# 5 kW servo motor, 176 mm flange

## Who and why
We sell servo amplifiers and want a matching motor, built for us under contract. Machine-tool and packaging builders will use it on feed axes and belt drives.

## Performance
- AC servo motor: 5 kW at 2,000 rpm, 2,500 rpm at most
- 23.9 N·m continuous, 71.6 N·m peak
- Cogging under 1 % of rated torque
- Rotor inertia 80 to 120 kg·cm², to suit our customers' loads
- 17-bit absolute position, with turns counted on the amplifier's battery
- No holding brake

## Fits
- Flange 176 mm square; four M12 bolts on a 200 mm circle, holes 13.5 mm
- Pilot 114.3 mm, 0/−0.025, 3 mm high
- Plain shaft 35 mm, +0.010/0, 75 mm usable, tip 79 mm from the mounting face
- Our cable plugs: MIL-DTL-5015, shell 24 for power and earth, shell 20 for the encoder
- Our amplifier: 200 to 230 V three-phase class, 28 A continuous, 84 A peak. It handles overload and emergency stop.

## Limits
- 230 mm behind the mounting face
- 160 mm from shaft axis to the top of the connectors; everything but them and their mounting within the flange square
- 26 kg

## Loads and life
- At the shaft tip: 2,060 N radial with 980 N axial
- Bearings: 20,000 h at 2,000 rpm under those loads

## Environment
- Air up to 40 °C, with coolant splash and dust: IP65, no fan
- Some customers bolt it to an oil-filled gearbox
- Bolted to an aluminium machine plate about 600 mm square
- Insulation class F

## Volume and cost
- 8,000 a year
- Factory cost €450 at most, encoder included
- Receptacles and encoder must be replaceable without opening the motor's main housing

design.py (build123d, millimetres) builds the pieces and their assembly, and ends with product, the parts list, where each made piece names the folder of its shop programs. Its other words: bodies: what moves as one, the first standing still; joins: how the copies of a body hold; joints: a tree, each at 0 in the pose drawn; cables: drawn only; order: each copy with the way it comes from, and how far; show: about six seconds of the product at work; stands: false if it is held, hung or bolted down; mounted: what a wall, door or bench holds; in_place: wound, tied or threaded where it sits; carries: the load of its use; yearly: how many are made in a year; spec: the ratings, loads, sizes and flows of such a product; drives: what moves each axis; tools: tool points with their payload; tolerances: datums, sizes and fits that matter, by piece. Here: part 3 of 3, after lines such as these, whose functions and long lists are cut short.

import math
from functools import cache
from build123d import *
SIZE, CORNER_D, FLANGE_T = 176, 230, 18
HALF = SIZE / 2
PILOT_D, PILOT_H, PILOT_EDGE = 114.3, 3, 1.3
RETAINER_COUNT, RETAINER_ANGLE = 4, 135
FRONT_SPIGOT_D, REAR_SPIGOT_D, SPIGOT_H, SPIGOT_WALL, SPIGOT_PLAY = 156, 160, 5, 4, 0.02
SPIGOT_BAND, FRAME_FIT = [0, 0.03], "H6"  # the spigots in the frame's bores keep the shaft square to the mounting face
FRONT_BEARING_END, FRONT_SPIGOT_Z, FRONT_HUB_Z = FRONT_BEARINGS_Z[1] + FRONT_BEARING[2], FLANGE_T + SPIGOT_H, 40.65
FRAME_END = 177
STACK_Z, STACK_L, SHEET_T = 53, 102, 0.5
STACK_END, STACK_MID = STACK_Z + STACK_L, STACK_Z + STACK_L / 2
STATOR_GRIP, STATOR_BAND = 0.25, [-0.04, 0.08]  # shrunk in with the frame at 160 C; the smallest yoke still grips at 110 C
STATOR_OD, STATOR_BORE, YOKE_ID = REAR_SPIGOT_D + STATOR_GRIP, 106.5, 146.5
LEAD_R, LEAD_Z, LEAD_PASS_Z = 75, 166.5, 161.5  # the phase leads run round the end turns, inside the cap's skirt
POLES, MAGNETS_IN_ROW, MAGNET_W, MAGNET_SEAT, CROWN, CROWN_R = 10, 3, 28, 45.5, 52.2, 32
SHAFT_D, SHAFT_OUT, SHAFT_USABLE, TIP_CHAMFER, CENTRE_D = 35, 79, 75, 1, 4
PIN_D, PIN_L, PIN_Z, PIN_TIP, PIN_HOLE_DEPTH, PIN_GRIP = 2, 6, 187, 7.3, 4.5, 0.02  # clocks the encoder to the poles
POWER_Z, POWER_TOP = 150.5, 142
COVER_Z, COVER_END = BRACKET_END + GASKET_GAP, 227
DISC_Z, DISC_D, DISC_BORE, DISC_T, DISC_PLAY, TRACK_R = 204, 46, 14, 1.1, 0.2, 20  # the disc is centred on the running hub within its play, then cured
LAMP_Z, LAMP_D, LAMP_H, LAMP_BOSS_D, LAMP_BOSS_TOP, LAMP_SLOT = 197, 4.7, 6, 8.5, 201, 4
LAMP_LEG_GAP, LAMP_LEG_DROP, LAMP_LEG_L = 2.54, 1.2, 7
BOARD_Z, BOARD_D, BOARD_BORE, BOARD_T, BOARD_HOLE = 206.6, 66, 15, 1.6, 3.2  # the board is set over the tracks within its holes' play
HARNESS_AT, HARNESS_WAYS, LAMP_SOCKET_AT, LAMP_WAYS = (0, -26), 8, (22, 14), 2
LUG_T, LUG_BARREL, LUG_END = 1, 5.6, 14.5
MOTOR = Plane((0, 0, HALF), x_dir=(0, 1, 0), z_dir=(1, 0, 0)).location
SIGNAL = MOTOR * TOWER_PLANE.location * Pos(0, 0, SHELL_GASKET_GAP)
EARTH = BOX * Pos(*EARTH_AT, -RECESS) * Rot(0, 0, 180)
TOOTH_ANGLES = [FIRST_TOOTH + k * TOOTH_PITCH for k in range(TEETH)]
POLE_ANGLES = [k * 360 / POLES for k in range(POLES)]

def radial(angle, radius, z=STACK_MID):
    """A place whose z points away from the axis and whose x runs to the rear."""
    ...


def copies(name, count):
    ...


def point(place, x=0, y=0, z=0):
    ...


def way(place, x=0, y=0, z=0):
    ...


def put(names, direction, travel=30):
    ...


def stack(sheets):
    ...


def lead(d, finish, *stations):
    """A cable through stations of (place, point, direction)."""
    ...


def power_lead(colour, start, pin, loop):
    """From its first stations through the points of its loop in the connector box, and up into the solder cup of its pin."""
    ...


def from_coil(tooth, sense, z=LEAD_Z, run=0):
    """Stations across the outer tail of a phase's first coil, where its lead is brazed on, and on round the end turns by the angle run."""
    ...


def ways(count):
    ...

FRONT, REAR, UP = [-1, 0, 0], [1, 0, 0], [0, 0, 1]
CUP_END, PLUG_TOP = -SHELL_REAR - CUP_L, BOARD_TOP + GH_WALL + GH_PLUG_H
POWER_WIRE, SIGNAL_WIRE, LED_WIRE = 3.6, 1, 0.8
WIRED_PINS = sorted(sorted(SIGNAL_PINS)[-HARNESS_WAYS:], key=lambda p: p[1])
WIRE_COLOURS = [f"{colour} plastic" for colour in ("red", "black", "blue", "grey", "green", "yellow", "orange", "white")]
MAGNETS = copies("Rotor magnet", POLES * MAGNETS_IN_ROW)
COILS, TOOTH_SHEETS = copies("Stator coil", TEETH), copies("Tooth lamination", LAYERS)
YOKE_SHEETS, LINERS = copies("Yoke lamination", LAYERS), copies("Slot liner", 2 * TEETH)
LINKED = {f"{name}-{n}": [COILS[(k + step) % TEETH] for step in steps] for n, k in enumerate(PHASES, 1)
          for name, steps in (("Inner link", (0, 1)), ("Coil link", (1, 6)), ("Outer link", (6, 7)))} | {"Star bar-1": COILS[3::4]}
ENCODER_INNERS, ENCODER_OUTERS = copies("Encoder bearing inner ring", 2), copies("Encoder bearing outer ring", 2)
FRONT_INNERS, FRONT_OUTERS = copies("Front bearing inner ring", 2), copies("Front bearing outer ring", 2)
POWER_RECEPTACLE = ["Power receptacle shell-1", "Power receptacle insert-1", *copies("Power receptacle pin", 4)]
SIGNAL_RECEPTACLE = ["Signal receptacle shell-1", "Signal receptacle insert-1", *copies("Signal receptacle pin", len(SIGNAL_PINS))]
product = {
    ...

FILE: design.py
    # Power: 200 to 230 V three-phase from the amplifier, 28 A rated and 84 A peak, on pins A, B and C of the power receptacle (46 A contacts);
    #   three 5.5 mm2 leads take it to the outer tails of coils 1, 5 and 9, the links carry each phase through four coils, and the star bar closes it.
    # Earth: pin D, by a 5.5 mm2 lead to its own lug and screw on bare metal of the frame; the box's bare lands and the toothed washers bond box and shell to it.
    # All four leads have a loop in the box, so that the receptacle lifts out to be soldered or changed.
    # Encoder: 5 V, 0.15 A at most from the amplifier, and 3.6 V from its battery, on the signal receptacle; eight wires (5 V, ground, request pair,
    #   data pair, battery, shield) reach J1 of the board, where a TVS array guards each pair. The board makes 3.3 V, and feeds the LED with 20 mA from J2 by two wires.
    # There is no brake and no fan. Fuses, stop button, contactor, dynamic brake and overload model are the amplifier's, which stands in a cabinet.
    "cables": [
        power_lead("red plastic", from_coil(4, -1, LEAD_PASS_Z, 114), 0,
                   [(9.5, -15, -15), (10, -4.5, -8), (10.5, -2.5, 1.5), (7, -10.5, 16.5), (-5, -13, 21.5), (-25, -6, 18.5), (-28.5, 1.5, 10), (-21.5, 7, 4.5), (-11.5, 7.5, 7.5)]),
        power_lead("white plastic", from_coil(0, -1), 1,
                   [(16, -19.5, -18.5), (15, -7, -11.5), (14, -1, 2.5), (11, 2.5, 7.5), (-3.5, 13, 13.5), (-19, 9.5, 18), (-24, -0.5, 16), (-19.5, -8.5, 10), (-9.5, -7.5, 5), (-1, 3, 7.5)]),
        power_lead("black plastic", from_coil(8, 1, LEAD_Z, 84), 2,
                   [(15.5, 12.5, -15.5), (15.5, 4.5, -8.5), (15, 3.5, 3), (11.5, 10, 14.5), (-1, 16.5, 21), (-14.5, 12, 22), (-19, 1, 19.5), (-14.5, -6.5, 13.5), (-5, -6, 8), (4.5, 1.5, 10)]),
        power_lead("green plastic", [(EARTH, (x, 0, LUG_BARREL / 2), (1, 0, 0)) for x in (LUG_END - 4, LUG_END)], 3,
                   [(-25.5, 2, 3), (-29, -3, 9), (-26, -8, 15), (-18.5, -11, 16.5), (-3.5, -10, 8.5), (4.5, -6.5, 11)]),
        *[lead(SIGNAL_WIRE, colour, (MOTOR, (x, HARNESS_AT[1], PLUG_TOP), (0, 0, 1)), (MOTOR, (x, HARNESS_AT[1] + 6, PLUG_TOP + 6), (0, 1, 0)),
               (MOTOR, (x, 15, PLUG_TOP + 6), (0, 1, 0)), (SIGNAL, (*pin, CUP_END + 2), (0, 0, 1)))
          for x, pin, colour in zip(ways(HARNESS_WAYS), WIRED_PINS, WIRE_COLOURS[::-1])],
        *[lead(LED_WIRE, colour, (MOTOR, (TRACK_R + LAMP_LEG_L, side * LAMP_LEG_GAP / 2, LAMP_Z - LAMP_LEG_DROP), (1, 0, 0)),
               (MOTOR, (BOARD_D / 2 + 1.6, side * LAMP_LEG_GAP / 2 + 2, BOARD_Z - 3), (0, 0, 1)), (MOTOR, (BOARD_D / 2 + 1.4, side * LAMP_LEG_GAP / 2 + 3, PLUG_TOP), (-0.1, 0.1, 1)),
               (MOTOR, (LAMP_SOCKET_AT[0] + x, LAMP_SOCKET_AT[1], PLUG_TOP), (0, 0, -1)))
          for side, x, colour in zip((-1, 1), ways(LAMP_WAYS), WIRE_COLOURS)],
    ],
    "order": [
        {"group": "yoke", "steps": stack(YOKE_SHEETS)},
        {"group": "stator", "steps": [
            *stack(TOOTH_SHEETS),
            *[put(f"{name}-{k}", way(radial(a, 0), z=1), 25) for k, a in enumerate(TOOTH_ANGLES, 1) for name in ("Bobbin", "Stator coil")],
            put(list(LINKED), REAR, 10),
            *[put(LINERS[2 * k:2 * k + 2], way(radial(a, 0), z=1), 15) for k, a in enumerate(TOOTH_ANGLES)],
            put("@yoke", FRONT, 130),
            # the three phase leads are brazed on now; the stator is then capped, potted, varnished and flash tested with them
            put("Winding cap-1", REAR),
            {"put": ["Potting resin-1"], "in_place": "poured"},
        ]},
        {"group": "rotor", "steps": [
            {"put": ["Shaft-1"]},
            put("Hub pin-1", way(radial(180, 0), z=1), 10),
            put("Rotor core-1", REAR, 150),
            put("Balance ring-1", FRONT, 140),
            put("Balance ring-2", REAR, 50),
            *[put(magnet, way(radial(POLE_ANGLES[k // MAGNETS_IN_ROW], 0), z=1), 10) for k, magnet in enumerate(MAGNETS)],
            {"put": ["Rotor band-1"], "in_place": "wound"},
            put("Bearing retainer-1", FRONT, 140),
            *[put([FRONT_INNERS[k], FRONT_OUTERS[k]], FRONT, 130) for k in (1, 0)],  # packed with grease
            put("Circlip-1", FRONT, 90),
            put(["Rear bearing inner ring-1", "Rear bearing outer ring-1"], REAR, 40),
            put("Front flange-1", FRONT, 130),
            put(copies("Retainer seal washer", RETAINER_COUNT), FRONT),
            put(copies("Retainer screw", RETAINER_COUNT), FRONT, 60),
            put("Front O-ring-1", REAR, 190),
        ]},
        {"group": "spindle", "steps": [
            {"put": ["Encoder hub-1"]},
            put([ENCODER_INNERS[1], ENCODER_OUTERS[1]], FRONT, 20),
            put("Encoder wave washer-1", FRONT, 20),
            put([ENCODER_INNERS[0], ENCODER_OUTERS[0]], FRONT, 20),
        ]},
        {"group": "board", "steps": [{"put": ["Encoder board-1"]}, put("Photodiode chip-1", FRONT, 5), put(["Harness socket-1", "LED socket-1"], REAR, 5)]},
        {"group": "encoder", "steps": [
            {"put": ["Encoder base-1"]},
            put("@spindle", FRONT),
            put("Encoder coupling-1", FRONT),
            put(copies("Coupling screw", 2), FRONT),
            *[put(name, REAR) for name in ("Infrared LED-1", "Code disc-1", "Counter magnet-1", "@board", copies("Board screw", 3), "LED plug-1")],
        ]},
        {"group": "bracket", "steps": [{"put": ["Rear bracket-1"]}, put("Wave washer-1", FRONT), put("Bearing O-ring-1", FRONT)]},  # both are greased in
        {"group": "cover", "steps": [
            {"put": ["Encoder cover-1"]},
            put("Signal gasket-1", UP),
            put(SIGNAL_RECEPTACLE, UP),
            *[put(copies(name, 4), UP) for name in ("Signal seal washer", "Signal screw")],
        ]},
        {"put": ["Frame-1"]},
        put("@stator", REAR, 145),
        *[put(name, UP) for name in ("Lead grommet-1", "Earth lug-1", "Earth washer-1", "Earth spring washer-1", "Earth screw-1", "Box gasket-1", "Connector box-1")],
        *[put(copies(name, 4), UP, 45) for name in ("Box toothed washer", "Box screw")],
        put("Power gasket-1", UP),
        put(POWER_RECEPTACLE, UP),  # the four leads stand out of the box, and are soldered into its cups there
        *[put(copies(name, 4), UP) for name in ("Receptacle toothed washer", "Receptacle washer", "Receptacle spring washer", "Receptacle screw")],
        put("@rotor", FRONT, 190),
        put(copies("Front washer", 4), FRONT),
        put(copies("Front screw", 4), FRONT, 40),
        put("Shaft seal-1", FRONT, 90),
        put("Rear O-ring-1", REAR),
        put("@bracket", REAR, 40),
        *[put(copies(name, 4), REAR, 40) for name in ("Rear washer", "Rear spring washer", "Rear screw")],
        *[put(name, REAR) for name in ("@encoder", "Hub spring washer-1", "Hub screw-1", copies("Base washer", 2), copies("Base screw", 2))],  # the pole angle is stored now
        put("Cover gasket-1", REAR),
        put("Harness plug-1", REAR, 10),
        put("@cover", REAR, 45),
        *[put(copies(name, 4), REAR, 50) for name in ("Cover spring washer", "Cover screw")],
    ],
    "show": [
        {"move": {"shaft": 90}, "seconds": 0.8},
        {"move": {"shaft": 180}, "seconds": 0.8},
        {"move": {"shaft": -180}, "seconds": 1.4},
        {"move": {"shaft": 1440}, "seconds": 3, "steady": True},
    ],
    "stands": False,  # it is bolted by its flange
    "mounted": ["Front flange-1"],
    "carries": [{"on": ["Shaft-1"], "newtons": 2060}],
    "tolerances": {
        "Front flange": {"features": [{"at": [PILOT_D / 2, 0, (PILOT_EDGE - PILOT_H) / 2], "size": [-0.025, 0]},
                                      {"at": [(FRONT_SPIGOT_D - SPIGOT_PLAY) / 2, 0, FLANGE_T + SPIGOT_H / 2], "size": SPIGOT_BAND}]},
        "Rear bracket": {"features": [{"at": [(REAR_SPIGOT_D - SPIGOT_PLAY) / 2, 0, FRAME_END - SPIGOT_H / 2], "size": SPIGOT_BAND}]},
        "Frame": {"features": [{"at": [FRONT_SPIGOT_D / 2, 0, FRONT_HUB_Z], "size": FRAME_FIT}, {"at": [REAR_SPIGOT_D / 2, 0, STACK_MID], "size": FRAME_FIT}]},
        "Yoke lamination": {"features": [{"at": [STATOR_OD / 2, 0, SHEET_T / 2], "size": STATOR_BAND}]},
        "Shaft": {"features": [{"at": [SHAFT_D / 2, 0, -SHAFT_OUT / 2], "size": [0, 0.01]},
                               {"at": [PIN_L / 2 - PIN_TIP, 0, PIN_Z], "size": [0, PIN_GRIP]}]},
    },
    "spec": {
        "size": [SHAFT_OUT + COVER_END, SIZE, HALF + POWER_TOP],
        "grams": 24000,
        "mates": [["Front flange-1", "PCD 200"]],
        "volts": 200,
        "watts": 5000,
        "ip": 65,
        "loads": [
            {"on": "Shaft-1", "newtons": 2060, "way": [0, 0, -1], "at": point(MOTOR, z=-SHAFT_OUT)},
            {"on": "Shaft-1", "newtons": 980, "way": REAR, "at": point(MOTOR, z=-SHAFT_OUT)},
            {"joint": "shaft", "newton_metres": 71.6},
        ],
    },
}
